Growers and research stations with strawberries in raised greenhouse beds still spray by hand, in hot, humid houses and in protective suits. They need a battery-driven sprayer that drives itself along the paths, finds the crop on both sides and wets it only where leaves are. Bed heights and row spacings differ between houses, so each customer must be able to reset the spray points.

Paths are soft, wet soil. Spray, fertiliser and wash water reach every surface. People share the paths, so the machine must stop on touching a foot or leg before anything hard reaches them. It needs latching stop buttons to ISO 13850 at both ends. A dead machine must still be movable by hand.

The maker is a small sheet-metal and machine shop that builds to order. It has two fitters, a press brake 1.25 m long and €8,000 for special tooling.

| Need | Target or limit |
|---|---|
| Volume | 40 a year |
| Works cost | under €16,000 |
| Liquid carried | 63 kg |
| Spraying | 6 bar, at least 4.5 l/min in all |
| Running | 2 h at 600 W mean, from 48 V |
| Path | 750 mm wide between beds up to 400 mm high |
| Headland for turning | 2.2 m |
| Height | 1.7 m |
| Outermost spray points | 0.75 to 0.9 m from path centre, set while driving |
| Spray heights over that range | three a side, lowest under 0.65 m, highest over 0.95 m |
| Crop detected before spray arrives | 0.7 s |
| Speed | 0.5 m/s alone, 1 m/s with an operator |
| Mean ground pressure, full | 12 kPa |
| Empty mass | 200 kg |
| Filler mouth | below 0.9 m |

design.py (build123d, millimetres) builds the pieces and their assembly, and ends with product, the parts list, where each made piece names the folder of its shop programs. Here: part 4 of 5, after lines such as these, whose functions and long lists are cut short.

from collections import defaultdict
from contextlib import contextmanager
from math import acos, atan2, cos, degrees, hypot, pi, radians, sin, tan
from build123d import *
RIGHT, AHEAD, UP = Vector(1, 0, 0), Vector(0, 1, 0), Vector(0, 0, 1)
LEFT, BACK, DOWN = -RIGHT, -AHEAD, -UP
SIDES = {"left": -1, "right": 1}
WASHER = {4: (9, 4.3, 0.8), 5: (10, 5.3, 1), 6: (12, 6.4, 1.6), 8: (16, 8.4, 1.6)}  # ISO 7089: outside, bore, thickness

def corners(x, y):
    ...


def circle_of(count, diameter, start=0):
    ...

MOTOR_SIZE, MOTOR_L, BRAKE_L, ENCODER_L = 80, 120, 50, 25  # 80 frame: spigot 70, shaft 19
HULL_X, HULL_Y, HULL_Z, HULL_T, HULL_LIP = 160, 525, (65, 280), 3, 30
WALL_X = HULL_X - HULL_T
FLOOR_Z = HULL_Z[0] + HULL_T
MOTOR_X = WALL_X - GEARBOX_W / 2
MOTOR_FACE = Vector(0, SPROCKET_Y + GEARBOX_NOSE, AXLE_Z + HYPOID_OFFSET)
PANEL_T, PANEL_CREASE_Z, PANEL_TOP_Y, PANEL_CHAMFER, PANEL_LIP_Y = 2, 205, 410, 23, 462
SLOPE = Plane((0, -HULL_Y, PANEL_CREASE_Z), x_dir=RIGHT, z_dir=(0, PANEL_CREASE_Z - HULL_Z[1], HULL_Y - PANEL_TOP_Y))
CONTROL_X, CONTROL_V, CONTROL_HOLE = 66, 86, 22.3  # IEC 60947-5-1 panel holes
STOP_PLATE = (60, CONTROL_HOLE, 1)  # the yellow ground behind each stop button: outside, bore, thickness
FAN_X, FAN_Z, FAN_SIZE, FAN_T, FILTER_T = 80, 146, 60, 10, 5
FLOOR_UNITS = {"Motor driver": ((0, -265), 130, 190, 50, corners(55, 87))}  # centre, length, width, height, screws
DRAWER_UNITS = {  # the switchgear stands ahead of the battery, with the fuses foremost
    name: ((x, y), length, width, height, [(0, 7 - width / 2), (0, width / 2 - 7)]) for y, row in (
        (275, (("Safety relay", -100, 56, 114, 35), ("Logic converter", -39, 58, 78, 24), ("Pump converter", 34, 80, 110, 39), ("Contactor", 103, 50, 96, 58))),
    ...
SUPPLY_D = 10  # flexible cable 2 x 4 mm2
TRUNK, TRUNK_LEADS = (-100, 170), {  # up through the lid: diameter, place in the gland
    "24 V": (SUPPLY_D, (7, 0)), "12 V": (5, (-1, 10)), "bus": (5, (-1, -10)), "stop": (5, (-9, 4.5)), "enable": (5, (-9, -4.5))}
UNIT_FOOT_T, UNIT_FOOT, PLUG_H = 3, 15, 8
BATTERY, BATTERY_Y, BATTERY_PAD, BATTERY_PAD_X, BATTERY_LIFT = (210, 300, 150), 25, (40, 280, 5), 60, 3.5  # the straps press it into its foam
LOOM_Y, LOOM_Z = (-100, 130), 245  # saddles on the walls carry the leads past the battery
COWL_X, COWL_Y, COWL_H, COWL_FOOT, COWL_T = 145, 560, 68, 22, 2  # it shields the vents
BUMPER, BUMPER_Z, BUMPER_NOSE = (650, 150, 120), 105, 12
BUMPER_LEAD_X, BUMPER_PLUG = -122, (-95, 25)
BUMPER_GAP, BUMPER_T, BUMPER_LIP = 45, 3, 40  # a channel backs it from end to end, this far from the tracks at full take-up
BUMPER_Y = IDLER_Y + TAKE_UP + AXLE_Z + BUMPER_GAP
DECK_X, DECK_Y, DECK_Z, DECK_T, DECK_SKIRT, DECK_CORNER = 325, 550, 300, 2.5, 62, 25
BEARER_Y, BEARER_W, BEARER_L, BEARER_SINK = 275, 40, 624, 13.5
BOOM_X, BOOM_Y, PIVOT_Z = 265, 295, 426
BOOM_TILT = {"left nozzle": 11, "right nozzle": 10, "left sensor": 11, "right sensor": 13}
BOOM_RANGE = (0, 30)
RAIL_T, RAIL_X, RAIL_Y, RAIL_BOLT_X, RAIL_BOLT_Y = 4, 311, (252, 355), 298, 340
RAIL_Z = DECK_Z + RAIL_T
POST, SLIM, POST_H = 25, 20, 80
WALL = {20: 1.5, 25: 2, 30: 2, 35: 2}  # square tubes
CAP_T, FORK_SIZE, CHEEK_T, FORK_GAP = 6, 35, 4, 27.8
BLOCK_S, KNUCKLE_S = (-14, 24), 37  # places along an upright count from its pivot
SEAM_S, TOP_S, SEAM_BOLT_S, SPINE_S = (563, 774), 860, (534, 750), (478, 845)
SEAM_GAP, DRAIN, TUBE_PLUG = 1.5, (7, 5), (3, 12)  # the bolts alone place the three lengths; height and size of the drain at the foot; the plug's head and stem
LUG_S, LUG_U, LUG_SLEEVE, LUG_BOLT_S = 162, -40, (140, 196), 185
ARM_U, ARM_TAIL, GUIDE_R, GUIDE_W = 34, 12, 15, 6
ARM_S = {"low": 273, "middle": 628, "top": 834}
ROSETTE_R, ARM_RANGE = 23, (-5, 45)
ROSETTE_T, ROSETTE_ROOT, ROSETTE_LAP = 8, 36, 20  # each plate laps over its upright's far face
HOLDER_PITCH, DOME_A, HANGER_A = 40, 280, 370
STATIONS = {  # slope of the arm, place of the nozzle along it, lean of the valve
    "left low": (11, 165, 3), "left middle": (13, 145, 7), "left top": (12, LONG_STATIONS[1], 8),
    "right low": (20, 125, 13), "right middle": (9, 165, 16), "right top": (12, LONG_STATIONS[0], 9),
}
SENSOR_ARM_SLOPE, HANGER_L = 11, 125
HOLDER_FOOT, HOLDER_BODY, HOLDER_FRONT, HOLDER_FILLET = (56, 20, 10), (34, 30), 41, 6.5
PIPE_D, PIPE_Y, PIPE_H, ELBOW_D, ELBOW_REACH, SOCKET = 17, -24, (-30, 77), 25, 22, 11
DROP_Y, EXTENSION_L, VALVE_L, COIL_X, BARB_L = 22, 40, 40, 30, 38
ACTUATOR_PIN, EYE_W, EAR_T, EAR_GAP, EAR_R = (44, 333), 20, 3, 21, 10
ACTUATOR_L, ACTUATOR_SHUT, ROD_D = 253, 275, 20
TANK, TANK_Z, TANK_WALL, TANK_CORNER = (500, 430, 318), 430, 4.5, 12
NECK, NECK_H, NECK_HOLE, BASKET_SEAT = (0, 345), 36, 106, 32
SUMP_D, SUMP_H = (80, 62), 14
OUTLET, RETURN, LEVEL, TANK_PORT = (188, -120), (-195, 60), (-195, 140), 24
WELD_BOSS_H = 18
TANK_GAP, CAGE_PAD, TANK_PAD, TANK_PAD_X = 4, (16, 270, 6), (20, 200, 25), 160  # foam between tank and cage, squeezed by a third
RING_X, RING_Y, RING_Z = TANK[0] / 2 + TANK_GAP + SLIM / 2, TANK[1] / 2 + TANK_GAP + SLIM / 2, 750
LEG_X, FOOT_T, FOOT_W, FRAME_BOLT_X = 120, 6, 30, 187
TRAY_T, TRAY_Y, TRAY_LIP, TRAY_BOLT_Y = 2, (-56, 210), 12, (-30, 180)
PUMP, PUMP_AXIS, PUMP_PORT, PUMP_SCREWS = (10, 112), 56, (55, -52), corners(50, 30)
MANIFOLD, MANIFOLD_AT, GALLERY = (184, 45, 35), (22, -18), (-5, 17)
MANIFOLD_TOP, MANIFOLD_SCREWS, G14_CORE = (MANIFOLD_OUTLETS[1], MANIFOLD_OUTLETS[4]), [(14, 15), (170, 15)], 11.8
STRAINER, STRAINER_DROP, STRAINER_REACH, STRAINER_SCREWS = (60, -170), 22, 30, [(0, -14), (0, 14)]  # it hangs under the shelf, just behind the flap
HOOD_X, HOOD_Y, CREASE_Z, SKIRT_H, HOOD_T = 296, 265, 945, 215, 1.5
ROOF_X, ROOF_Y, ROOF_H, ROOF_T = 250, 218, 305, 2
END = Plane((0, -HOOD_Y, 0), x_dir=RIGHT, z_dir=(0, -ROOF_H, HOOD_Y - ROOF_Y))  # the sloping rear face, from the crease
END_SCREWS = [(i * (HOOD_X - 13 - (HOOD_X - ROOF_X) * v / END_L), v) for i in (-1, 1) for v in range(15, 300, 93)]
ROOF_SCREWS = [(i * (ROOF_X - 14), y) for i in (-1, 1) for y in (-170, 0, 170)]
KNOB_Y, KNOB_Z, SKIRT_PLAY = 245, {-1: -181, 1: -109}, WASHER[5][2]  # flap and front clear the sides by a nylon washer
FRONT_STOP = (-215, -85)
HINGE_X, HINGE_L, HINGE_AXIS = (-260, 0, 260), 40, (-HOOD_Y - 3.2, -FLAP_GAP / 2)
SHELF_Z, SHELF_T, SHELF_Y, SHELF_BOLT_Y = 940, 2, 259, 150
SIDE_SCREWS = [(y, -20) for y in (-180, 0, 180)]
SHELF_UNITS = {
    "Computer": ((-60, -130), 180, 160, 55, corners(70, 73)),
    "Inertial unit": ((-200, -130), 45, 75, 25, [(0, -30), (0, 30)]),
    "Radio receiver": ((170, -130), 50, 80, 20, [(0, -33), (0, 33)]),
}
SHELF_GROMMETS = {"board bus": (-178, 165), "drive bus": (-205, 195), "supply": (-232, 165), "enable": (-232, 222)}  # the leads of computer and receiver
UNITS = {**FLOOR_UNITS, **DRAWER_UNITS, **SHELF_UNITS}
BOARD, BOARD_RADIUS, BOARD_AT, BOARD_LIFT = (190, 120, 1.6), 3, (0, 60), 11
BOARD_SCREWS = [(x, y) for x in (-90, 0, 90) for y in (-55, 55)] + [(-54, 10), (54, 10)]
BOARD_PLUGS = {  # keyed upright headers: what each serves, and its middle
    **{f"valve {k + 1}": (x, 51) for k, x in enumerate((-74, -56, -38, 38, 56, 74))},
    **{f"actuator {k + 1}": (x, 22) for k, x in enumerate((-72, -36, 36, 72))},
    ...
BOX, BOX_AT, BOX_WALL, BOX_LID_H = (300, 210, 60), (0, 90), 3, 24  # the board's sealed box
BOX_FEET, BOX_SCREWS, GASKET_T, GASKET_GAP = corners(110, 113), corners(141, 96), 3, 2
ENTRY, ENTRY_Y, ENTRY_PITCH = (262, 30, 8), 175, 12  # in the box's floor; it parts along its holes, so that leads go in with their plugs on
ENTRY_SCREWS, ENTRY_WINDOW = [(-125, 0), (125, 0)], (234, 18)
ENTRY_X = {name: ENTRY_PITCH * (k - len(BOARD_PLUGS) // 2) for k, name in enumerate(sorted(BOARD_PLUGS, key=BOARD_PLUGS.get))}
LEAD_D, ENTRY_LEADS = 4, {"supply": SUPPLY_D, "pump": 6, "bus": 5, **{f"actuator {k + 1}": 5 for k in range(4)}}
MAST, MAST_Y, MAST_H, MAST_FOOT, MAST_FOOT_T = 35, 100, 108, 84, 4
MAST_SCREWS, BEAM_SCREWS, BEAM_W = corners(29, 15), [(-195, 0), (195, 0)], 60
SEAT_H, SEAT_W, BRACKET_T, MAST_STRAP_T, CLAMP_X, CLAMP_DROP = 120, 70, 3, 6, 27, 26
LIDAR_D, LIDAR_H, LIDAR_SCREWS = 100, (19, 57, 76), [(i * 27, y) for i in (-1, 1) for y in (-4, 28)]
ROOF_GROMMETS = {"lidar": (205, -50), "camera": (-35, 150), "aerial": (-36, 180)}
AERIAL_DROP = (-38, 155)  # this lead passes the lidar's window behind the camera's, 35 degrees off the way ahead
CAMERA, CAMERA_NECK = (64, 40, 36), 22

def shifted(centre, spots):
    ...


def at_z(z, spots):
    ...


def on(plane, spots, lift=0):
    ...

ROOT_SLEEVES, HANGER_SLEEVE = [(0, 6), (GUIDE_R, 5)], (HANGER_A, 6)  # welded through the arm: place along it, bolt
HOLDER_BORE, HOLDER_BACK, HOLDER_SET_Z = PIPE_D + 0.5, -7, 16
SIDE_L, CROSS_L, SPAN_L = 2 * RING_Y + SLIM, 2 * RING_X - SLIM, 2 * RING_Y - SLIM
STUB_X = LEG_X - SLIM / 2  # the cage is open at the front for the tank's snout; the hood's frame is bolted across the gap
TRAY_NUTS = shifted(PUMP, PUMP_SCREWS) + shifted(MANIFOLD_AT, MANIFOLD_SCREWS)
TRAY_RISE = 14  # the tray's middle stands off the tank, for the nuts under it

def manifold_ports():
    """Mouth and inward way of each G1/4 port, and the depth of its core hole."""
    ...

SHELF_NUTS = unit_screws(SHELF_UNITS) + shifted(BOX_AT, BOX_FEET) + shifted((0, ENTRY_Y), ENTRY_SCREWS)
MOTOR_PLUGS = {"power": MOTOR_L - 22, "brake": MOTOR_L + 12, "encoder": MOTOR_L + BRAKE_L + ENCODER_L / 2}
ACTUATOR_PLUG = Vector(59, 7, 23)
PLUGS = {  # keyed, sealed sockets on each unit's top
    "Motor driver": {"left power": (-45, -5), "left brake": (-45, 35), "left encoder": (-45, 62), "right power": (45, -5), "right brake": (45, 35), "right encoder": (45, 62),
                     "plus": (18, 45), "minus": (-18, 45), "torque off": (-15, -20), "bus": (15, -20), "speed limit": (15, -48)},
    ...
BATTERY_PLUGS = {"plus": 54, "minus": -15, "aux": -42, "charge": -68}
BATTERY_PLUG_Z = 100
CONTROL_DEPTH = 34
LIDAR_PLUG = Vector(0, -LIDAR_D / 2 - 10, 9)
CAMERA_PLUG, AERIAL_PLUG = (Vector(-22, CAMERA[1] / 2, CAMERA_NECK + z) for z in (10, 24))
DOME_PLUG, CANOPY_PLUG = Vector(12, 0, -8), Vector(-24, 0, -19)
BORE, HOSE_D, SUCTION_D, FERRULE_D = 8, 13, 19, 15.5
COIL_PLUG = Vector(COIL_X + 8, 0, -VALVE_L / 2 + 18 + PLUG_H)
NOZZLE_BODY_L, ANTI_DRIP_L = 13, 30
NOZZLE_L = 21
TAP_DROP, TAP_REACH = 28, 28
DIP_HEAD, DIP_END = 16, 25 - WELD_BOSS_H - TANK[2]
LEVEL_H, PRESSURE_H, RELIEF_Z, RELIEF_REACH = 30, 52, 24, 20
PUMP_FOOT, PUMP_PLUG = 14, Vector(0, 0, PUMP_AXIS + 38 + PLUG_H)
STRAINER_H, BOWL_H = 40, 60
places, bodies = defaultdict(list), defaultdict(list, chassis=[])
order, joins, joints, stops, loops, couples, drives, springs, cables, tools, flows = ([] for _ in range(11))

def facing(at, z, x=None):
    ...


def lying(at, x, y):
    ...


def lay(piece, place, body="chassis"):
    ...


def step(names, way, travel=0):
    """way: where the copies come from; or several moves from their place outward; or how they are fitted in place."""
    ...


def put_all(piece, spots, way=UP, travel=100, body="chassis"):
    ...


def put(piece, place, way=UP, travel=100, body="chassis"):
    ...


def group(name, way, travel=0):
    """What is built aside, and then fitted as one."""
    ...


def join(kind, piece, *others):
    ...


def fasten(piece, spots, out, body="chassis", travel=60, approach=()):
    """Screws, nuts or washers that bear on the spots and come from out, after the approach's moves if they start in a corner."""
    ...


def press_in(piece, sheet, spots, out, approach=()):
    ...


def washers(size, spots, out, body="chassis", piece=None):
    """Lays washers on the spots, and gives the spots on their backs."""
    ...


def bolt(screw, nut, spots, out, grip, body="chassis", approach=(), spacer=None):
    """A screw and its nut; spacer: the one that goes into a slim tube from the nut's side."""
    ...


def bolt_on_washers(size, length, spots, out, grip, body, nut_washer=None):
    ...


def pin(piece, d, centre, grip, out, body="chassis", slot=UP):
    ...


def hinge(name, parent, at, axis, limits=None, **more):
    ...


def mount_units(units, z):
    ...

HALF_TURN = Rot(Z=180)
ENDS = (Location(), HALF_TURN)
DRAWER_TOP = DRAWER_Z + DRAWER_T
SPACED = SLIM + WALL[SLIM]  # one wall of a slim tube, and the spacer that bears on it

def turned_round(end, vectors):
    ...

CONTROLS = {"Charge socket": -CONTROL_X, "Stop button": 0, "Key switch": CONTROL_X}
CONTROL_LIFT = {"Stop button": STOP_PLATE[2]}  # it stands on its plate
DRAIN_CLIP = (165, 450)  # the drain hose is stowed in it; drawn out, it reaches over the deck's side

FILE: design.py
def build_rail(name, end):
    """A welded cross rail with two pivot forks and the actuators' bracket."""
    with group(name, UP, 200):
        rail = put("Boom rail", end * Pos(0, 0, DECK_Z))
        for i in (-1, 1):
            post = put("Pivot post", end * Pos(i * BOOM_X, -BOOM_Y, RAIL_Z))
            gusset = put("Post gusset", end * lying((i * (BOOM_X - POST / 2), -BOOM_Y, RAIL_Z), LEFT * i, UP))
            cap = put("Post cap", end * Pos(i * BOOM_X, -BOOM_Y, RAIL_Z + POST_H))
            join("weld", rail, post, gusset)
            join("weld", post, gusset, cap)
            join("weld", cap, *put_all("Fork cheek", [end * lying((i * BOOM_X, j * (FORK_GAP + CHEEK_T) / 2 - BOOM_Y, PIVOT_Z), RIGHT, UP) for j in (-1, 1)]))
        join("weld", rail, *put_all("Actuator cheek", [end * lying((0, j * (EAR_GAP + EAR_T) / 2 - BOOM_Y, RAIL_Z), RIGHT, UP) for j in (-1, 1)]))
    inner, outer = (turned_round(end, [Vector(i * RAIL_BOLT_X, -y, RAIL_Z) for i in (-1, 1)]) for y in (BEARER_Y, RAIL_BOLT_Y))
    fasten("Hex bolt M8x25", washers(8, inner, UP), UP)
    bolt("Hex bolt M8x25", "Lock nut M8", washers(8, outer, UP), UP, WASHER[8][2] + RAIL_T + DECK_T)


SADDLE_X, TIE_BASE_Z = 90, 695

def build_cage():
    ring_z, bearer_z, pad_z = RING_Z - SLIM / 2, TANK_Z - SLIM / 2, (TANK_Z + RING_Z - SLIM) / 2
    with group("cage", UP, 200):
        crossbar = put("Cage crossbar", facing((-RING_X - SLIM / 2, 0, bearer_z - SLIM), RIGHT, UP))
        bearers = put_all("Tank bearer", [facing((i * LEG_X, -SPAN_L / 2, bearer_z), AHEAD, UP) for i in (-1, 1)])
        bars = put_all("Cage bar", [Pos(i * RING_X, 0, TANK_Z - SLIM) for i in (-1, 1)])
        sides = put_all("Ring side", [facing((i * RING_X, -SIDE_L / 2, ring_z), AHEAD, UP) for i in (-1, 1)])
        join("weld", crossbar, *bearers, *bars)
        for bar, side in zip(bars, sides):
            join("weld", bar, side)
        ring_ends = {-1: [put("Ring end", facing((-CROSS_L / 2, -RING_Y, ring_z), RIGHT, UP), BACK)] * 2,
                     1: put_all("Ring stub", [facing((i * STUB_X, RING_Y, ring_z), RIGHT * i, UP) for i in (-1, 1)], AHEAD)}
        for j in (-1, 1):
            for i, bearer, side, ring_end in zip((-1, 1), bearers, sides, ring_ends[j]):
                join("weld", ring_end, side)
                leg = put("Cage leg", Pos(i * LEG_X, j * RING_Y, RAIL_Z + FOOT_T), AHEAD * j)
                foot = put("Cage foot", Pos(i * LEG_X, j * (BEARER_Y + RING_Y) / 2, RAIL_Z) * ENDS[j > 0], DOWN)
                join("weld", leg, ring_end, bearer, foot)
                join("glue", leg, put("Cage pad", lying((i * LEG_X, j * (RING_Y - SLIM / 2), pad_z), RIGHT * j, UP), [BACK * j * 10, UP * 400]))
                if j < 0:
                    join("glue", leg, put("Tie base", facing((i * LEG_X, -RING_Y - SLIM / 2, TIE_BASE_Z), BACK, RIGHT), BACK, 20))
        for i, bar in zip((-1, 1), bars):
            join("glue", bar, put("Cage pad", lying((i * (RING_X - SLIM / 2), 0, pad_z), BACK * i, UP), [LEFT * i * 10, UP * 400]))
        join("glue", crossbar, *put_all("Cable saddle", [Pos(i * SADDLE_X, 0, TANK_Z - 2 * SLIM) for i in (-1, 1)], DOWN, 40))
    fasten("Hex bolt M8x25", washers(8, at_z(RAIL_Z + FOOT_T, corners(LEG_X, BEARER_Y)), UP), UP)


TANK_TOP = TANK_Z + TANK[2]
TRAY_TOP = RING_Z + TRAY_RISE + TRAY_T
MANIFOLD_BASE = Vector(*MANIFOLD_AT, TRAY_TOP)
barbs = {}  # where each hose begins, and its way


def fit_barb(name, piece, face, out, body="chassis"):
    put(piece, facing(face, out), out, 15, body)
    barbs[name] = (body, face + out * 12, out)


def build_tank():
    with group("tank", UP, 450):
        tank = put("Tank", Pos(0, 0, TANK_Z))
        join("weld", tank, *fasten("Tank boss", at_z(TANK_TOP, [RETURN, LEVEL]), UP), *fasten("Tank boss", [(*OUTLET, TANK_Z - SUMP_H)], DOWN))  # spin welds
        neck = put("Filler neck", Pos(*NECK, TANK_TOP), UP, 20)
        join("weld", tank, neck)
        join("rests", neck, put("Filler basket", Pos(*NECK, TANK_TOP + BASKET_SEAT), UP, 100))
        put("Level sensor", Pos(*LEVEL, TANK_TOP + WELD_BOSS_H), UP, 340)
        put("Dip tube", Pos(*RETURN, TANK_TOP + WELD_BOSS_H), UP, 340)
        fit_barb("return", "Hose barb G14", Vector(*RETURN, TANK_TOP + WELD_BOSS_H + DIP_HEAD), UP)
        put("Tank cap", Pos(*NECK, TANK_TOP + NECK_H), UP, 40)
        cock = Vector(*OUTLET, TANK_Z - SUMP_H - WELD_BOSS_H)
        put("Tank tap", Pos(cock), DOWN, 30)
        for name, way in (("tap", BACK), ("drain", AHEAD)):
            fit_barb(name, "Suction barb", cock + DOWN * TAP_DROP + way * TAP_REACH, way)
    with group("pump tray", UP, 150):
        tray = put("Pump tray", Pos(0, 0, RING_Z))
        press_in("Clinch nut M5", tray, at_z(TRAY_TOP - TRAY_T, TRAY_NUTS), DOWN)
        join("glue", tray, *put_all("Tank pad", [facing((i * TANK_PAD_X, sum(TRAY_Y) / 2, TRAY_TOP - TRAY_T), DOWN, RIGHT) for i in (-1, 1)], DOWN))
        put("Pump", Pos(*PUMP, TRAY_TOP))
        fasten("Button screw M5x20", at_z(TRAY_TOP + PUMP_FOOT, shifted(PUMP, PUMP_SCREWS)), UP, travel=120)
        port = lambda i: Vector(PUMP[0] + i * PUMP_PORT[0], PUMP[1] + PUMP_PORT[1], TRAY_TOP + PUMP_AXIS)
        fit_barb("suction", "Suction barb", port(1), RIGHT)
        fit_barb("pump", "Hose barb G38", port(-1), LEFT)
        put("Manifold", Pos(MANIFOLD_BASE))
        fasten("Cap screw M5x40", at_z(TRAY_TOP + MANIFOLD[2], shifted(MANIFOLD_AT, MANIFOLD_SCREWS)), UP)
        inlet, blind, *outlets, relief, gauge = [(MANIFOLD_BASE + mouth, -way) for mouth, way, _ in manifold_ports()]
        fit_barb("manifold", "Hose barb G14", *inlet)
        put("Manifold plug", facing(*blind), RIGHT, 20)
        for k, outlet in enumerate(outlets):
            fit_barb(f"outlet {k + 1}", "Hose barb G14", *outlet)
        put("Relief valve", Pos(relief[0]), UP, 20)
        fit_barb("relief", "Hose barb G14", relief[0] + Vector(-RELIEF_REACH, 0, RELIEF_Z), LEFT)
        put("Pressure sensor", Pos(gauge[0]), UP, 20)
    for i in (-1, 1):
        bolt("Button screw M6x35", "Lock nut M6", [(i * RING_X, y, RING_Z + TRAY_T) for y in TRAY_BOLT_Y], UP, TRAY_T + SPACED, approach=[RIGHT * i * 80], spacer="Spacer 6x20")


SHELF_TOP = SHELF_Z + SHELF_T
BOARD_Z = SHELF_TOP + BOARD_LIFT


def build_shelf():
    with group("hood frame", UP, 200):
        for i in (-1, 1):
            rail = put("Hood rail", facing((i * RING_X, -SIDE_L / 2, SHELF_Z - SLIM / 2), AHEAD, UP), RIGHT)
            posts = put_all("Hood post", [Pos(i * RING_X, j * RING_Y, RING_Z) for j in (-1, 1)], DOWN, 200)
            if i < 0:
                bars = put_all("Ring end", [facing((-CROSS_L / 2, j * RING_Y, RING_Z + SLIM / 2), RIGHT, DOWN) for j in (-1, 1)], RIGHT)
            for post, bar in zip(posts, bars):
                join("weld", post, rail, bar)
    for j in (-1, 1):
        spots = [(i * FRAME_BOLT_X, j * RING_Y) for i in (-1, 1)]
        fasten("Spacer 6x20", at_z(RING_Z + WALL[SLIM], spots), UP)
        bolt("Cap screw M6x55", "Lock nut M6", at_z(RING_Z + SPACED, spots), UP, 2 * SPACED, approach=[AHEAD * j * 480], spacer="Spacer 6x20")
    with group("shelf", UP, 100):
        shelf = put("Shelf", Pos(0, 0, SHELF_Z))
        press_in("Clinch nut M4", shelf, at_z(SHELF_Z, SHELF_NUTS), DOWN)
        for i in (-1, 1):
            press_in("Clinch nut M4", shelf, [(i * (HOOD_X - HOOD_T - SHELF_T), y, CREASE_Z + z) for y, z in SIDE_SCREWS], LEFT * i)
        join("snap", shelf, *put_all("Grommet", [Pos(*spot, SHELF_TOP) for spot in SHELF_GROMMETS.values()], UP, 20))
        head = Vector(*STRAINER, SHELF_Z)
        step([lay("Strainer", Pos(head)), lay("Strainer bowl", Pos(head + DOWN * STRAINER_H))], DOWN, 30)
        fasten("Button screw M4x10", at_z(SHELF_TOP, shifted(STRAINER, STRAINER_SCREWS)), UP)
        for name, way in (("strainer in", RIGHT), ("strainer out", AHEAD)):
            fit_barb(name, "Suction barb", head + DOWN * STRAINER_DROP + way * STRAINER_REACH, way)
        mount_units(SHELF_UNITS, SHELF_TOP)
        box = put("Control box", Pos(*BOX_AT, SHELF_TOP))
        fasten("Button screw M4x10", at_z(SHELF_TOP + UNIT_FOOT_T, shifted(BOX_AT, BOX_FEET)), UP, travel=100)
        put("Controller board", Pos(*BOARD_AT, BOARD_Z))
        fasten("Button screw M3x8", at_z(BOARD_Z + BOARD[2], shifted(BOARD_AT, BOARD_SCREWS)), UP)
        put("Entry plate", Pos(0, ENTRY_Y, SHELF_TOP + BOX_WALL))
        fasten("Button screw M4x20", at_z(SHELF_TOP + BOX_WALL + ENTRY[2], shifted((0, ENTRY_Y), ENTRY_SCREWS)), UP)
        rim = SHELF_TOP + BOX[2]
        join("glue", box, put("Box gasket", Pos(*BOX_AT, rim)))
        put("Box lid", facing((*BOX_AT, rim + GASKET_GAP + BOX_LID_H), DOWN, RIGHT))
        fasten("Cap screw M4x35", at_z(rim + GASKET_GAP + BOX_LID_H, shifted(BOX_AT, BOX_SCREWS)), UP)
    for i in (-1, 1):
        bolt("Button screw M6x35", "Lock nut M6", [(i * RING_X, j * SHELF_BOLT_Y, SHELF_TOP) for j in (-1, 1)], UP, SHELF_T + SPACED, approach=[RIGHT * i * 80], spacer="Spacer 6x20")


HOOD = Pos(0, 0, CREASE_Z)
ROOF_Z = CREASE_Z + ROOF_H
LIDAR = Vector(0, MAST_Y, ROOF_Z + SEAT_H)
CAMERA_AT = LIDAR + UP * LIDAR_H[2]
FRONT_STOP_AT = Vector(FRONT_STOP[0], HOOD_Y, CREASE_Z + FRONT_STOP[1])


def screw_end(end):
    out = turned_round(end, [END.z_dir])[0]
    fasten("Button screw M4x10", washers(4, turned_round(end, [spot + UP * CREASE_Z for spot in on(END, END_SCREWS)]), out), out)


def build_hood():
    crease, hinges = UP * CREASE_Z, []
    for end, out in zip(ENDS, (RIGHT, LEFT)):
        here = lambda spots: turned_round(end, [Vector(spot) + crease for spot in spots])
        with group(f"hood side {len(places['Hood side']) + 1}", out, 100):
            side = put("Hood side", end * HOOD)
            for j in (-1, 1):
                inward = turned_round(end, [Vector(0, -j * END.z_dir.Y, -END.z_dir.Z)])[0]
                press_in("Clinch nut M4", side, here([(p.X, j * p.Y, p.Z) for p in on(END, END_SCREWS[4:], -2 * HOOD_T)]), inward)
            press_in("Clinch nut M4", side, here(at_z(ROOF_H - ROOF_T - HOOD_T, ROOF_SCREWS[3:])), DOWN)
            press_in("Clinch nut M5", side, here([(HOOD_X - HOOD_T, -j * KNOB_Y, KNOB_Z[j]) for j in (-1, 1)]), -out)
            join("glue", side, *fasten("Nylon washer M5", here([(HOOD_X, -j * KNOB_Y, KNOB_Z[j]) for j in (-1, 1)]), out))
        fasten("Button screw M4x10", here([(HOOD_X, y, z) for y, z in SIDE_SCREWS]), out)
    with group("roof", UP, 100):
        roof = put("Roof", Pos(0, 0, ROOF_Z))
        beam = put("Mast beam", Pos(0, MAST_Y, ROOF_Z - ROOF_T), DOWN)
        press_in("Clinch nut M5", beam, at_z(ROOF_Z - 2 * ROOF_T, shifted((0, MAST_Y), MAST_SCREWS + BEAM_SCREWS)), DOWN)
        fasten("Button screw M5x10", at_z(ROOF_Z, shifted((0, MAST_Y), BEAM_SCREWS)), UP)
        join("snap", roof, *put_all("Grommet", [Pos(*spot, ROOF_Z) for spot in ROOF_GROMMETS.values()], UP, 20))
    fasten("Button screw M4x10", at_z(ROOF_Z, ROOF_SCREWS), UP)
    with group("hood front", [AHEAD * 8, UP * 50, AHEAD * 100]):
        front = put("Hood front", HALF_TURN * HOOD)
        join("glue", front, put("Stop plate", facing(FRONT_STOP_AT, AHEAD), AHEAD, 60))
        put("Stop button", facing(FRONT_STOP_AT + AHEAD * STOP_PLATE[2], AHEAD), AHEAD, 60)
        fasten("Panel nut M22", [FRONT_STOP_AT + BACK * HOOD_T], BACK, travel=45)
    screw_end(HALF_TURN)
    with group("hood back", BACK, 100):
        back = put("Hood back", HOOD)
        for x in HINGE_X:  # TIG welded
            place = HOOD * Pos(x, *HINGE_AXIS)
            hinges.append(step([lay("Hinge", place), lay("Hinge leaf", place, "flap")], BACK, 30))
            join("weld", back, hinges[-1][0])
        flap = put("Hood flap", HOOD, [AHEAD * 5, DOWN * 40], body="flap")
        join("weld", flap, *bodies["flap"][:-1])
    screw_end(ENDS[0])
    for i in (-1, 1):
        fasten("Button screw M5x10", [(i * (HOOD_X + SKIRT_PLAY + HOOD_T), KNOB_Y, CREASE_Z + KNOB_Z[-i])], RIGHT * i)
        fasten("Thumb screw", [(i * (HOOD_X + SKIRT_PLAY + HOOD_T), -KNOB_Y, CREASE_Z + KNOB_Z[i])], RIGHT * i, travel=30)
    # Both thumb screws hold the flap shut; open, the hinges' 0.9 N m of friction hold its 0.55 N m. It opens with the nozzle booms parked, 10 degrees out.
    hinge("flap", "chassis", crease + Vector(0, *HINGE_AXIS), LEFT, [0, 100], holds_by=hinges[1])


def build_mast():
    with group("mast", UP, 50):
        foot = put("Mast foot", Pos(0, MAST_Y, ROOF_Z))
        mast = put("Mast", Pos(0, MAST_Y, ROOF_Z + MAST_FOOT_T))
        join("weld", foot, mast)
    fasten("Button screw M5x12", at_z(ROOF_Z + MAST_FOOT_T, shifted((0, MAST_Y), MAST_SCREWS)), UP)
    with group("sensor head", UP, 100):
        bracket = put("Lidar bracket", Pos(LIDAR))
        step([lay(piece, Pos(LIDAR)) for piece in ("Lidar base", "Lidar window", "Lidar cap")], UP, 50)
        fasten("Button screw M4x10", at_z(LIDAR.Z - BRACKET_T, shifted((0, MAST_Y), LIDAR_SCREWS)), DOWN)
        step([lay("Camera", Pos(CAMERA_AT)), lay("Camera lens", facing(CAMERA_AT + Vector(0, -CAMERA[1] / 2, CAMERA_NECK + CAMERA[2] / 2 + 2), BACK, RIGHT)),
              lay("Camera aerial", Pos(CAMERA_AT + Vector(18, 10, CAMERA_NECK + CAMERA[2])))], UP, 30)
    strap = put("Mast strap", facing(LIDAR + Vector(0, MAST / 2, -CLAMP_DROP), AHEAD, RIGHT), AHEAD, 60)
    fasten("Cap screw M5x45", [LIDAR + Vector(i * CLAMP_X, -MAST / 2 - BRACKET_T, -CLAMP_DROP) for i in (-1, 1)], BACK)
    join("clamp", mast, bracket, strap)  # 0.5 N m on each screw grips with 400 N, and spares the bracket


class Link:
    """The frame of a boom or an arm: out runs away from the robot, slope degrees above the level, and up is square to it."""

    def __init__(self, body, origin, side, slope):
        self.body, self.origin, self.side, self.slope = body, origin, side, slope
        self.out = Vector(side * cos(radians(slope)), 0, sin(radians(slope)))
        self.up = Vector(-side * sin(radians(slope)), 0, cos(radians(slope)))

    def at(self, u, y, s):
        return self.origin + self.out * u + AHEAD * y + self.up * s

    def point(self, u, y, s):
        return self.body, self.at(u, y, s)

    def flat(self, u, y, s):
        return lying(self.at(u, y, s), self.out, self.up)

    def upright(self, u, y, s):
        return facing(self.at(u, y, s), self.up, AHEAD.cross(self.up))


links, lead_ends = {}, {}
ARM_Y = (POST - SLIM) / 2


def build_boom(name, side, end):
    body, tilt, nozzles = f"{name} boom", BOOM_TILT[name], end < 0
    boom = links[name] = Link(body, Vector(side * BOOM_X, end * BOOM_Y, PIVOT_Z), side, -tilt)
    fit = lambda piece, place, way, travel=100: put(piece, place, way, travel, body)
    plates = {}

    def weld_plate(level, carrier):
        plates[level] = fit("Arm gusset" if nozzles and level == "top" else "Rosette", boom.flat(ARM_U, (POST + ROSETTE_T) / 2, ARM_S[level]), AHEAD)
        join("weld", carrier, plates[level])

    with group(f"{name} upright", boom.up, 100):
        lower = fit("Lower upright", boom.upright(0, 0, BLOCK_S[1]), UP)
        sleeve = fit("Lug sleeve", boom.upright(0, POST / 2 + WALL[30] - 15, LUG_SLEEVE[0]), -boom.up, 200)
        join("weld", sleeve, *put_all("Lug ear", [boom.flat(LUG_U, j * (EAR_GAP + EAR_T) / 2, LUG_S) for j in (-1, 1)], -boom.out, 50, body))
        foot = fit("Pivot block", boom.upright(0, 0, 0), -boom.up)
        join("weld", lower, foot)
        for j in (-1, 1):
            join("weld", fit("Knuckle plate", boom.flat(0, j * (POST + CHEEK_T) / 2, 0), AHEAD * j), foot, lower)
        weld_plate("low", lower)
        for j in (-1, 1):
            join("press", foot, fit("Pivot bush", facing(boom.at(0, j * POST / 2, 0), AHEAD * j), AHEAD * j, 30))
        with group(f"{name} middle", boom.up, 60):
            weld_plate("middle", fit("Middle upright", boom.upright(0, 0, SEAM_S[0] + SEAM_GAP), UP))
        with group(f"{name} top", boom.up, 330):
            top = fit("Top upright", boom.upright(0, 0, SEAM_S[1]), UP)
            join("weld", top, fit("Upright spine", boom.upright(0, (POST - SLIM) / 2 - WALL[POST], SPINE_S[0]), -boom.up, 120))
            weld_plate("top", top)
            join("press", top, fit("Tube plug", boom.upright(0, 0, TOP_S), boom.up, 30))
        inside = POST / 2 - WALL[POST]  # each spacer presses the inner tube's far wall against the outer one's
        for screw, length, seat, far, spots in ((40, 25, inside - WALL[SLIM], POST / 2, SEAM_BOLT_S), (45, 30, inside, POST / 2 + WALL[30], [LUG_BOLT_S])):
            fasten(f"Spacer 6x{length}", [boom.at(0, seat, s) for s in spots], BACK, body)
            bolt_on_washers(6, screw, [boom.at(0, seat - length, s) for s in spots], BACK, far - seat + length, body)
    pin("Pivot pin", 10, boom.origin, FORK_GAP + 2 * CHEEK_T, AHEAD * end, slot=RIGHT * side)
    hinge(body, "chassis", boom.origin, AHEAD * side, [limit - tilt for limit in BOOM_RANGE])
    build_actuator(name, boom, end)
    if nozzles:
        for level in ARM_S:
            build_nozzle_arm(f"{name.split()[0]} {level}", boom, level, plates[level])
    else:
        build_sensor_arm(name, boom, plates["top"])
    for s in (100, 206, 400, 500, 710):
        join("tie", lower if s < SEAM_S[0] else f"Middle upright-{len(places['Middle upright'])}", fit("Upright tie", lying(boom.at(0, 0, s), boom.out, BACK * end), "tied"))
    if nozzles:
        join("tie", lower, fit("Hose tie", lying(boom.at(0, 0, HOSE_TIE_S), boom.out, BACK), "tied"), fit("Knuckle tie", lying(boom.at(0, 0, KNUCKLE_TIE_S), boom.out, AHEAD), "tied"))


HOSE_TIE_S, KNUCKLE_TIE_S = 313, 42


def build_actuator(name, boom, end):
    case, rod = f"{name} actuator", f"{name} rod"
    base, eye = Vector(boom.side * ACTUATOR_PIN[0], boom.origin.Y, ACTUATOR_PIN[1]), boom.at(LUG_U, 0, LUG_S)
    way = (eye - base).normalized()
    inward = way.cross(AHEAD * boom.side)
    place = facing(base, way, inward)
    parts = step([lay("Actuator", place, case), lay("Actuator rod", facing(eye, way, inward), rod), lay("Actuator motor", place * Pos(34, 0, 32), case),
                  lay("Actuator cap", place * Pos(0, 0, ACTUATOR_L - 10), case)], [UP * 14 + LEFT * boom.side * 2, (UP + LEFT * boom.side * 0.15) * 40, AHEAD * end * 80])
    pin("Actuator pin", 8, base, EAR_GAP + 2 * EAR_T, AHEAD * end, slot=RIGHT * boom.side)
    pin("Actuator pin", 8, eye, EAR_GAP + 2 * EAR_T, AHEAD * end, boom.body, slot=boom.up)
    reach = [(Link("", boom.origin, boom.side, -tilt).at(LUG_U, 0, LUG_S) - base).length - (eye - base).length for tilt in BOOM_RANGE]
    hinge(case, "chassis", base, AHEAD * boom.side, [-8, 10])
    joints.append({"name": rod, "type": "slide", "on": case, "moves": rod, "at": eye, "axis": way, "range": [round(mm, 1) for mm in reach]})
    loops.append({"between": [rod, boom.body], "at": eye, "axis": AHEAD})
    drives.append({"joint": rod, "by": parts[:2], "rated": 750, "peak": 1000, "speed": 8, "brake": True})  # it has no brake: its screw locks itself
    lead_ends[case] = (case, (place * Pos(ACTUATOR_PLUG)).position, inward)


def hang_arm(name, piece, boom, level, slope, plate, sleeves=()):
    """An arm on its plate: it swings on the bolt, and the screw in the slot locks it; a thick washer bridges the slot."""
    arm = links[name] = Link(f"{name} arm", boom.at(ARM_U, ARM_Y, ARM_S[level]), boom.side, slope)
    with group(f"{name} tube", arm.out, 60):
        beam = put(piece, facing(arm.at(-ARM_TAIL, 0, 0), arm.out, arm.up), body=arm.body)
        for a, size in (*ROOT_SLEEVES, *sleeves):  # TIG welded at both ends, and dressed flush
            join("weld", beam, *fasten(f"Weld sleeve {size}", [arm.at(a, SLIM / 2, 0)], BACK, arm.body))
    face, grip = -SLIM / 2, SLIM + ROSETTE_T
    bolt_on_washers(6, 40, [arm.at(0, face, 0)], BACK, grip, boom.body)
    lock = bolt_on_washers(5, 40, [arm.at(GUIDE_R, face, 0)], BACK, grip, arm.body, "Thick washer M5")[0]
    limits = [limit - (slope - boom.slope) for limit in ARM_RANGE]
    hinge(arm.body, boom.body, arm.origin, BACK * boom.side, limits, holds_by=[lock, plate])
    stops.extend({"joint": arm.body, "at": limit, "between": [lock, plate]} for limit in limits)
    return arm, beam


def tie_arm(arm, beam, spots, lead_side):
    join("tie", beam, *put_all("Arm tie", [lying(arm.at(a, 0, 0), arm.up, lead_side) for a in spots], "tied", body=arm.body))


def build_nozzle_arm(name, boom, level, plate):
    slope, a, lean = STATIONS[name]
    arm, beam = hang_arm(name, "Long arm" if level == "top" else "Short arm", boom, level, slope, plate)
    fit = lambda piece, place, way, travel=20: put(piece, place, way, travel, arm.body)
    fit("Pipe holder", facing(arm.at(a, 0, SLIM / 2), arm.up, AHEAD.cross(arm.up)), arm.up)
    bolt("Cap screw M5x40", "Lock nut M5", [arm.at(a + i * HOLDER_PITCH / 2, 0, SLIM / 2 + HOLDER_FOOT[2]) for i in (-1, 1)], arm.up, SPACED + HOLDER_FOOT[2], arm.body, spacer="Spacer 5x20")
    drop = links[f"{name} drop"] = Link(arm.body, arm.at(a, DROP_Y, PIPE_H[0]), boom.side, lean)
    below = lambda depth: facing(drop.at(0, 0, -ELBOW_REACH - depth), drop.up, -drop.out)
    into = ELBOW_REACH - SOCKET + 1
    body, body_l = ("Anti-drip body", ANTI_DRIP_L) if name == "right top" else ("Nozzle body", NOZZLE_BODY_L)
    with group(f"{name} station", -arm.up, 110):
        fit("Elbow", facing(arm.at(a, PIPE_Y, PIPE_H[0]), -arm.up, AHEAD), UP)
        fit("Pipe", arm.upright(a, PIPE_Y, PIPE_H[0] + into), arm.up)
        fit("Nipple", facing(arm.at(a, PIPE_Y + into, PIPE_H[0]), AHEAD), AHEAD)
        fit("Elbow", facing(drop.origin, drop.up, BACK), AHEAD)
        fit("Extension", below(0), -drop.up)
        step([lay(piece, below(EXTENSION_L), arm.body) for piece in ("Valve", "Valve coil")], -drop.up, 20)
        fit(body, below(EXTENSION_L + VALVE_L), -drop.up)
        nozzle = fit("Nozzle", below(EXTENSION_L + VALVE_L + body_l), -drop.up)
    fasten("Hex bolt M6x12", [arm.at(a, PIPE_Y - PIPE_D / 2 - 12, SLIM / 2 + HOLDER_SET_Z)], BACK, arm.body)
    fit("Elbow", facing(arm.at(a, PIPE_Y, PIPE_H[1]), arm.up, -arm.out), arm.up)
    fit_barb(name, "Hose barb G38", arm.at(a - ELBOW_REACH, PIPE_Y, PIPE_H[1]), -arm.out, arm.body)
    if level == "top":
        fasten("Spacer 5x20", [arm.at(DOME_A, 0, SLIM / 2 - WALL[SLIM])], -arm.up, arm.body)
        dome = facing(arm.at(DOME_A, 0, SLIM / 2 - SPACED), arm.up, AHEAD - arm.out * 2)
        lead_ends[f"{name} dome"] = (arm.body, (dome * Pos(DOME_PLUG)).position, (arm.out * 2 + BACK).normalized())
        step([lay(piece, dome, arm.body) for piece in ("Dome stem", "Dome sensor")], -arm.up, 20)
        fasten("Button screw M5x30", [arm.at(DOME_A, 0, SLIM / 2)], arm.up, arm.body)
    tie_arm(arm, beam, (70, 150, 230) if level == "top" else (68,), AHEAD)
    tip = drop.at(0, 0, -ELBOW_REACH - EXTENSION_L - VALVE_L - body_l - NOZZLE_L)
    tools.append({"on": nozzle, "at": tip, "payload_kg": 0.1})  # the liquid in its hose
    flows.append({"of": "water", "bar": 6, "in": arm.at(a - ELBOW_REACH - BARB_L + 8, PIPE_Y, PIPE_H[1]), "out": tip + drop.up * 9, "bore": 2})


def build_sensor_arm(name, boom, plate):
    arm, beam = hang_arm(f"{name} top", "Sensor arm", boom, "top", SENSOR_ARM_SLOPE, plate, [HANGER_SLEEVE])
    hanger = links[f"{name} hanger"] = Link(arm.body, arm.at(HANGER_A, -SLIM, 0), boom.side, 0)
    put("Sensor hanger", hanger.upright(0, 0, 0), DOWN, 60, arm.body)
    bolt("Button screw M6x50", "Lock nut M6", [hanger.at(0, -SLIM / 2, 0)], BACK, 2 * SLIM, arm.body)
    put("Canopy sensor", facing(hanger.at(0, 0, ARM_TAIL - HANGER_L), UP, hanger.out), DOWN, 30, arm.body)
    tie_arm(arm, beam, (90, 190, 290), BACK)


# ================================================================ hoses and leads
ORANGE, BLACK, RED, WHITE, CLEAR_BROWN = "#f58a2e plastic", "black rubber", "red plastic", "white plastic", "#a9785a plastic"
fixed = lambda *points: [("chassis", Vector(point)) for point in points]


def run(d, points, bend=3.5):
    """Straight runs between the points, with a bend of so many diameters at each corner."""
    spots = [point for _, point in points]
    ways = [(b - a).normalized() for a, b in zip(spots, spots[1:])]
    through = [(*points[0], ways[0])]
    for (body, corner), before, after in zip(points[1:], ways, ways[1:]):
        cut = bend * d * tan(radians(before.get_angle(after) / 2))
        through += [(body, corner - before * cut, before), (body, corner + after * cut, after)] if cut > 0.1 else [(body, corner, after)]
    return through + [(*points[-1], ways[-1])]


def drape(start, points, end):
    """A smooth line from start (body, point, way) through the points to end."""
    spots = [start[1], *(point for _, point in points), end[1]]
    chords = [b - a for a, b in zip(spots, spots[1:])]
    return [(body, point, (a * (b.length / a.length) + b * (a.length / b.length)).normalized()) for (body, point), a, b in zip(points, chords, chords[1:])] + [end]


def cable(d, finish, through):
    cables.append({"d": d, "finish": finish, "through": [[body, [round(v, 2) for v in point], [round(v, 4) for v in way]] for body, point, way in through]})


def hop(d, finish, a, b, z):
    """From one upright socket over to another."""
    cable(d, finish, run(d, fixed(a, (a.X, a.Y, z), (b.X, b.Y, z), b)))


def hose(d, finish, first, points, last):
    leave = lambda body, point, way: [(body, point, way), (body, point + way * (BARB_L - 12), way)]
    start, end = leave(*barbs[first]), [(body, point, -way) for body, point, way in leave(*barbs[last])[::-1]]
    cable(d, finish, start + drape(start[1], points, end[0]) + end[1:])


def short_hose(d, finish, first, points, last):
    cable(d, finish, run(d, fixed(barbs[first][1], *points, barbs[last][1])))


def socket(unit, plug):
    centre, _, _, height, _ = UNITS[unit]
    return Vector(*shifted(centre, [PLUGS[unit][plug]])[0], (FLOOR_Z if unit in FLOOR_UNITS else DRAWER_TOP if unit in DRAWER_UNITS else SHELF_TOP) + height + PLUG_H)


def loom(d, finish, start, side, lane, end):
    """From the points at the rear, past the brake's release rod, along a wall through its saddles, and down into a socket on the tray."""
    x, z = side * (WALL_X - 12 + 7 * lane[0]), LOOM_Z + 7 * lane[1]
    rise = Vector(start[-1])
    wall = LOOM_Y[0] - (45 if rise.Y > -250 else 115)
    cable(d, finish, run(d, fixed(*start, (rise.X, rise.Y, z), (x, wall, z), (x, LOOM_Y[1] + 45, z), (end.X, end.Y, z), end)))


def wire_hull():
    """Gives the lower end of each lead that rises through the lid."""
    for name, side in SIDES.items():
        for plug, d, z in (("power", 8, 230), ("brake", 5, 220), ("encoder", 5, 220)):
            hop(d, BLACK, MOTOR_FACE + Vector(side * MOTOR_X, MOTOR_PLUGS[plug], MOTOR_SIZE / 2 + PLUG_H), socket("Motor driver", f"{name} {plug}"), z)
        fan = Vector(side * (FAN_X - FAN_SIZE / 2), PANEL_T + FILTER_T + FAN_T / 2 - HULL_Y, FAN_Z + 20)
        loom(3, BLACK, [fan, (side * 30, fan.Y, fan.Z), (side * 30, -370, fan.Z)], side, (1, 1), socket("Fuse box", f"{name} fan"))
    for plug, d, finish, unit, end in (("plus", 7, RED, "Fuse holder", "in"), ("minus", 7, BLACK, "Minus bar", "battery"), ("aux", 5, BLACK, "Logic converter", "in"), ("charge", 5, BLACK, "Charge fuse holder", "out")):
        pole, end = Vector(BATTERY_PLUGS[plug], BATTERY_Y + BATTERY[1] / 2 + PLUG_H, DRAWER_TOP + BATTERY_LIFT + BATTERY_PLUG_Z), socket(unit, end)
        cable(d, finish, run(d, fixed(pole, pole + AHEAD * 25, (end.X, end.Y, pole.Z), end)))
    for d, finish, a, b, z in ((7, RED, ("Fuse holder", "out"), ("Contactor", "in"), 168), (5, RED, ("Contactor", "branch"), ("Branch fuse holder", "in"), 190),
                               (5, RED, ("Branch fuse holder", "out"), ("Pump converter", "plus"), 150), (5, BLACK, ("Minus bar", "converter"), ("Pump converter", "minus"), 142),
                               (4, BLACK, ("Precharger", "bridge"), ("Contactor", "bridge"), 158), (4, BLACK, ("Precharger", "coil"), ("Contactor", "coil"), 182),
                               (4, BLACK, ("Safety relay", "contactor"), ("Precharger", "command"), 198), (4, BLACK, ("Safety relay", "mirror"), ("Contactor", "mirror"), 206),
                               (5, BLACK, ("Logic converter", "out"), ("Fuse box", "in"), 150), (4, BLACK, ("Fuse box", "relay"), ("Safety relay", "supply"), 140)):
        hop(d, finish, socket(*a), socket(*b), z)
    loom(7, RED, [socket("Motor driver", "plus")], 1, (-1, -1), socket("Contactor", "out"))
    loom(7, BLACK, [socket("Motor driver", "minus")], -1, (-1, -1), socket("Minus bar", "driver"))
    loom(4, BLACK, [socket("Motor driver", "torque off")], -1, (0, -1), socket("Safety relay", "torque off"))
    loom(5, BLACK, [socket("Motor driver", "speed limit")], 1, (0, 1), socket("Safety relay", "speed limit"))
    for piece, d, across, side, lane, end in (("Charge socket", 5, 0, -1, (1, 0), ("Charge fuse holder", "in")), ("Stop button", 5, 0, -1, (0, 0), ("Safety relay", "rear stop")),
                                              ("Key switch", 4, -5, 1, (-1, 0), ("Logic converter", "enable")), ("Key switch", 4, 0, 1, (0, 0), ("Safety relay", "start")),
                                              ("Key switch", 4, 5, 1, (1, 0), ("Safety relay", "back-off"))):
        back, corner = (on(SLOPE, [(CONTROLS[piece] + across, CONTROL_V)], -CONTROL_DEPTH - depth)[0] for depth in (-CONTROL_LIFT.get(piece, 0), 22))
        loom(d, BLACK, [back, corner, (corner.X, -330, corner.Z)], side, lane, socket(*end))
    plug, end = Vector(BUMPER_PLUG[0], BUMPER_Y + BUMPER_T - PLUG_H, BUMPER_Z + BUMPER_PLUG[1]), socket("Safety relay", "bumper")
    cable(5, BLACK, run(5, fixed(plug, plug + BACK * 25, (BUMPER_LEAD_X, COWL_Y + 15, FAN_Z), (BUMPER_LEAD_X, 470, FAN_Z), (BUMPER_LEAD_X, 420, 170), (end.X, end.Y, 170), end)))
    below = {name: Vector(*shifted(TRUNK, [spot])[0], LOOM_Z) for name, (_, spot) in TRUNK_LEADS.items()}
    over = lambda start, z: [start, Vector(start.X, start.Y, z)]
    lane = 19 - WALL_X
    return {"24 V": over(socket("Pump converter", "out"), 236) + [below["24 V"] + DOWN * 9], "12 V": over(socket("Fuse box", "computer"), LOOM_Z) + [below["12 V"]],
            "stop": over(socket("Safety relay", "front stop"), LOOM_Z - 7) + [below["stop"] + DOWN * 7],
            "enable": over(socket("Safety relay", "enable"), LOOM_Z - 13) + [below["enable"] + DOWN * 13],
            "bus": over(socket("Motor driver", "bus"), LOOM_Z) + [Vector(lane, LOOM_Y[0] - 45, LOOM_Z), Vector(lane, LOOM_Y[1] + 18, LOOM_Z), below["bus"]]}


RISER_Y, UNDER_Z = RING_Y + SLIM / 2 + 13, TANK_Z - 2 * SLIM - 12  # leads drop down the tank's front, either side of its snout, and pass under it
RISER_X, RISER_PITCH = 140, 7

def wire_hood(trunks):
    header = {name: Vector(BOARD_AT[0] + x, BOARD_AT[1] + y, BOARD_Z + BOARD[2] + 7) for name, (x, y) in BOARD_PLUGS.items()}
    down = {}
    for name, x in ENTRY_X.items():
        top = header[name]
        z = 1016 if name == "supply" else 982 + (ENTRY_Y - top.Y) / 6
        down[name] = [top, Vector(top.X, top.Y, z), Vector(x, ENTRY_Y, z)]
    below_shelf = lambda name, z: [*down[name], Vector(ENTRY_X[name], ENTRY_Y, z)]
    from_computer = lambda name, z, low, unit="Computer": [start := socket(unit, name), Vector(start.X, start.Y, z), *at_z(z, [SHELF_GROMMETS[name]]), *at_z(low, [SHELF_GROMMETS[name]])]
    button = [FRONT_STOP_AT + BACK * depth for depth in (CONTROL_DEPTH - STOP_PLATE[2], CONTROL_DEPTH + 22)]
    starts = {"24 V": below_shelf("supply", 880), "bus": from_computer("drive bus", 1042, 900), "12 V": from_computer("supply", 1030, 900),
              "stop": [*button, button[1] + DOWN * 35], "enable": from_computer("enable", 1066, 830, "Radio receiver")}
    for k, (name, start) in enumerate(starts.items()):
        d, last = TRUNK_LEADS[name][0], trunks[name][-1]
        x, z = -RISER_X - RISER_PITCH * (8 + k) - (SUPPLY_D - d) / 2, 342 + 9 * k
        cable(d, BLACK, run(d, fixed(*start, (x, RISER_Y, 795), (x, RISER_Y, z + 40), (x, 205, z), (last.X, last.Y, z), *trunks[name][::-1]), 3.2))
    cable(5, BLACK, run(5, fixed(*from_computer("board bus", 1054, 905), *below_shelf("bus", 905)[::-1])))
    hop(4, BLACK, socket("Inertial unit", "data"), socket("Computer", "inertial"), 1030)
    hop(4, BLACK, socket("Radio receiver", "data"), socket("Computer", "radio"), 1030)
    for name, unit, start, points in (("lidar", "Computer", ("chassis", LIDAR + LIDAR_PLUG, BACK), [(20, 14, 1362), (75, -8, 1318), (172, -42, 1290)]),
                                      ("camera", "Computer", ("chassis", CAMERA_AT + CAMERA_PLUG, AHEAD), [(*ROOF_GROMMETS["camera"], 1446)]),
                                      ("aerial", "Radio receiver", ("chassis", CAMERA_AT + AERIAL_PLUG, AHEAD), [(*AERIAL_DROP, z) for z in (1455, 1410, 1365)])):
        hole, end = Vector(ROOF_GROMMETS[name]), socket(unit, name)
        crest = hole + (Vector(end.X, end.Y) - hole) / 2  # each lead sags to a drip loop before it rises to a crest and drops to its socket
        inside = run(5, fixed(hole + UP * (ROOF_Z + 8), hole + UP * 1050, crest + UP * 1085, (end.X, end.Y, 1085), end))
        cable(5, BLACK, [start] + drape(start, fixed(*points), inside[0]) + inside[1:])
    local = {"pump": (PUMP_PLUG + Vector(*PUMP, TRAY_TOP), 900), "level": (Vector(*LEVEL, TANK_TOP + WELD_BOSS_H + LEVEL_H), 922),
             "pressure": (MANIFOLD_BASE + Vector(MANIFOLD_TOP[1], GALLERY[0], MANIFOLD[2] + PRESSURE_H), 882)}
    for name, (end, z) in local.items():
        d = ENTRY_LEADS.get(name, LEAD_D)
        cable(d, BLACK, run(d, fixed(*below_shelf(name, z), (end.X, end.Y, z), end)))
    risers = {}
    for side in SIDES.values():
        names = [name for name in list(ENTRY_X)[::side] if name not in (*local, "supply", "bus") and header[name].X * side > 0]
        risers.update({name: below_shelf(name, 890) + [Vector(side * (RISER_X + RISER_PITCH * k), RISER_Y, 815)] for k, name in enumerate(names)})
    return risers


def wire_booms(risers):
    for index, (name, side) in enumerate(SIDES.items()):
        for k, kind in enumerate(("nozzle", "sensor")):
            points, (body, plug, way) = risers[f"actuator {1 + 2 * index + k}"], lead_ends[f"{name} {kind} actuator"]
            x = points[-1].X
            corner = plug + way * 22
            rest = [(x, RISER_Y, UNDER_Z), (x, 200, UNDER_Z), (side * (SADDLE_X - 4), 40, UNDER_Z), (side * (SADDLE_X - 4), -60, UNDER_Z), (corner.X, -220, corner.Z)] if kind == "nozzle" else [(x, RISER_Y, 470), (corner.X, RISER_Y, corner.Z)]
            cable(5, BLACK, run(5, fixed(*points, *rest) + [(body, corner), (body, plug)]))
        boom = links[f"{name} nozzle"]
        for k, level in enumerate((*ARM_S, "top")):
            dome = k == 3
            points, arm = risers[f"range {1 + 2 * index}" if dome else f"valve {1 + 3 * index + k}"], links[f"{name} {level}"]
            u, y, h, shift = 16.5 - 5 * (k % 2), 18.5 + 5 * (k // 2), 2.2 if dome else -2.2, 4.5 * k
            z = UNDER_Z + 8 - shift
            under = run(LEAD_D, fixed(*points, (points[-1].X, RISER_Y, z), (points[-1].X, 170, z), (side * (SADDLE_X + 3), 25, z), (side * (SADDLE_X + 3), -25, z), (side * (140 + shift), -120, z)))
            loop = fixed((side * (146 + shift), -225, 400), (side * (165 + shift), -262, 392 - shift), (side * 205, -268 - k, 386 - shift), (side * (233 + k), -270 + shift, 408 - shift))
            s, a = ARM_S[level], DOME_A if dome else STATIONS[f"{name} {level}"][1]
            climb = [boom.point(u - 26, y + 4, 30), boom.point(u, y, 100), boom.point(u, y, 150)]
            climb += [boom.point(u, y + bow, plate + along) for plate in ARM_S.values() if plate < s for along, bow in ((-65, 0), (-20, 5), (20, 5), (65, 0))]
            climb += [boom.point(u, y, s - 100), boom.point(u + 4, y + 5, s - 48), arm.point(20, y + 3, h - 18), arm.point(46, y - 1, h - 5), arm.point(68, 13.5, h)] + ([arm.point(90, 12.5, h), arm.point(150, 12.5, h), arm.point(232, 12.5, h)] if level == "top" else [])
            if dome:
                tail, end = [arm.point(a - 30, 13.5, -12)], lead_ends[f"{name} top dome"]
            else:
                drop = links[f"{name} {level} drop"]
                tail = [arm.point(a - 42, 16, -14)] if a > 130 else [arm.point(a - 38, 17, -14)]
                end = (arm.body, drop.at(-COIL_PLUG.X, 0, COIL_PLUG.Z - ELBOW_REACH - EXTENSION_L), -drop.up)
            cable(LEAD_D, WHITE if dome else BLACK, under + drape(under[-1], loop + climb + tail, end))
        boom, arm, hanger, points = links[f"{name} sensor"], links[f"{name} sensor top"], links[f"{name} sensor hanger"], risers[f"range {2 + 2 * index}"]
        riser = run(LEAD_D, fixed(*points, (points[-1].X, RISER_Y, 640), (points[-1].X, RISER_Y + 10, 580), (points[-1].X, RISER_Y + 10, 480)))
        s = ARM_S["top"]
        way = fixed((side * 165, RISER_Y + 12, 400), (side * 205, 268, 382), (side * 236, 270, 405))
        way += [boom.point(-12, -24, 30), boom.point(14, -19, 100), boom.point(14, -19, 150), boom.point(14, -19, s - 120), boom.point(14, -19, s - 70), boom.point(32, -19, s - 34),
                arm.point(55, -14, -5), arm.point(90, -12.5, 0), arm.point(190, -12.5, 0), arm.point(275, -12.5, 0), arm.point(290, -12.5, 0), hanger.point(-44, 0, -40), hanger.point(-46, 0, -110)]
        cable(LEAD_D, BLACK, riser + drape(riser[-1], way, (arm.body, hanger.at(CANOPY_PLUG.X, 0, ARM_TAIL - HANGER_L + CANOPY_PLUG.Z), hanger.out)))


SAG = [(29, -345, 509), (-64, -345, 511), (-158, -343, 547), (-245, -340, 628)]  # the left boom's three hoses, across the tank
HOSE_LOOPS = {  # from the flap's notch outward
    "left top": [(150, -305, 788), (131, -326, 735), (146, -335, 670), (155, -342, 595), (105, -351, 541)],
    "left middle": [(164, -308, 786), (146, -330, 735), (160, -334, 670), (165, -356, 590), (113, -346, 530)],
    "left low": [(178, -311, 784), (160, -335, 738), (145, -349, 672), (103, -332, 590)],
    "right top": [(156, -300, 768), (144, -315, 722), (153, -321, 665), (182, -328, 590), (235, -334, 560), (288, -338, 600)],
    "right middle": [(171, -302, 766), (158, -318, 722), (170, -322, 665), (177, -347, 586), (202, -360, 532), (249, -352, 516), (308, -343, 562), (323, -331, 665)],
    "right low": [(186, -304, 764), (172, -322, 722), (163, -352, 680), (184, -362, 625), (248, -360, 597), (292, -357, 622), (316, -350, 676)],
}
LOOP_TIE = (157, -336, 668)
BUNDLE = {"top": (-6.6, 3.8), "middle": (0, -7.6), "low": (6.6, 3.8)}  # three hoses in a triangle
ON_UPRIGHT = {  # (u, y, s) on the boom, then (a, y, h) on the arm
    "left top": ([(-7, -43, HOSE_TIE_S), (14, -43, 430), (22, -42, 548), (25, -38, 670), (32, -34, 768)], [(48, -30, -2), (120, -27, 20), (198, -24, 52)]),
    "left middle": ([(7, -43, HOSE_TIE_S), (28, -43, 430), (34, -50, 548), (36, -48, 648)], [(36, -32, 56)]),
    "left low": ([(0, -31, HOSE_TIE_S)], [(48, -26, 66)]),
    "right top": ([(-7, -43, HOSE_TIE_S), (-12, -40, 430), (-15, -36, 583), (-14, -34, 738), (6, -33, 816)], [(55, -28, 22), (125, -26, 30), (200, -24, 56)]),
    "right middle": ([(0, -31, HOSE_TIE_S), (4, -42, 430), (10, -38, 558), (24, -34, 638)], [(50, -27, 58)]),
    "right low": ([(7, -43, HOSE_TIE_S)], []),
}


def lay_hoses():
    for k, (name, loop) in enumerate(HOSE_LOOPS.items()):
        side, level = name.split()
        x, z = 178 + 15 * (k % 3), 803 - 16 * (k // 3)
        upright, along = ON_UPRIGHT[name]
        start = barbs[f"outlet {k + 1}"][1]
        sag = [(sx, y + BUNDLE[level][0], sz + BUNDLE[level][1]) for sx, y, sz in SAG] if side == "left" else []
        points = fixed(((start.X + x) / 2, -160, z), (x + 3, -245, z), *loop, *sag) + [links[f"{side} nozzle"].point(*p) for p in upright] + [links[name].point(*p) for p in along]
        hose(HOSE_D, ORANGE, f"outlet {k + 1}", points, name)
    hose(SUCTION_D, CLEAR_BROWN, "tap", fixed((189, -218, 378), (192, -241, 402), (196, -251, 436), (199, -252, 480), (197, -251, 544), (195, -262, 660), (213, -280, 735), (230, -240, 795), (232, -195, 852), (192, -173, 905)), "strainer in")
    head, inlet, outlet, gallery = (barbs[name][1] for name in ("strainer out", "suction", "pump", "manifold"))
    short_hose(SUCTION_D, CLEAR_BROWN, "strainer out", [(head.X, -34, head.Z), (220, -34, head.Z), (220, inlet.Y, inlet.Z)], "suction")
    _, start, way = barbs["drain"]
    clip = Vector(*DRAIN_CLIP, DECK_Z + 12)
    cable(SUCTION_D, BLACK, run(SUCTION_D, fixed(start, start + way * 90, (clip.X, 150, 345), (clip.X, 345, 325), clip + BACK * 40, clip + AHEAD * 40)))
    short_hose(HOSE_D, ORANGE, "pump", [(-130, outlet.Y, outlet.Z), (-130, gallery.Y, gallery.Z)], "manifold")
    hose(HOSE_D, ORANGE, "relief", fixed((-60, -15, 850), (-145, 34, 880)), "return")
    for spot, way, d in ((SAG[0], RIGHT, 31), (SAG[2], Vector(SAG[1]) - Vector(SAG[3]), 31), (LOOP_TIE, UP, 54)):
        turn = Plane(spot, x_dir=AHEAD, z_dir=way)
        cable(2, WHITE, [("chassis", turn.from_local_coords(Vector(p)), turn.z_dir.cross(turn.from_local_coords(Vector(p)) - turn.origin).normalized()) for p in circle_of(6, d) + [(d / 2, 0)]])
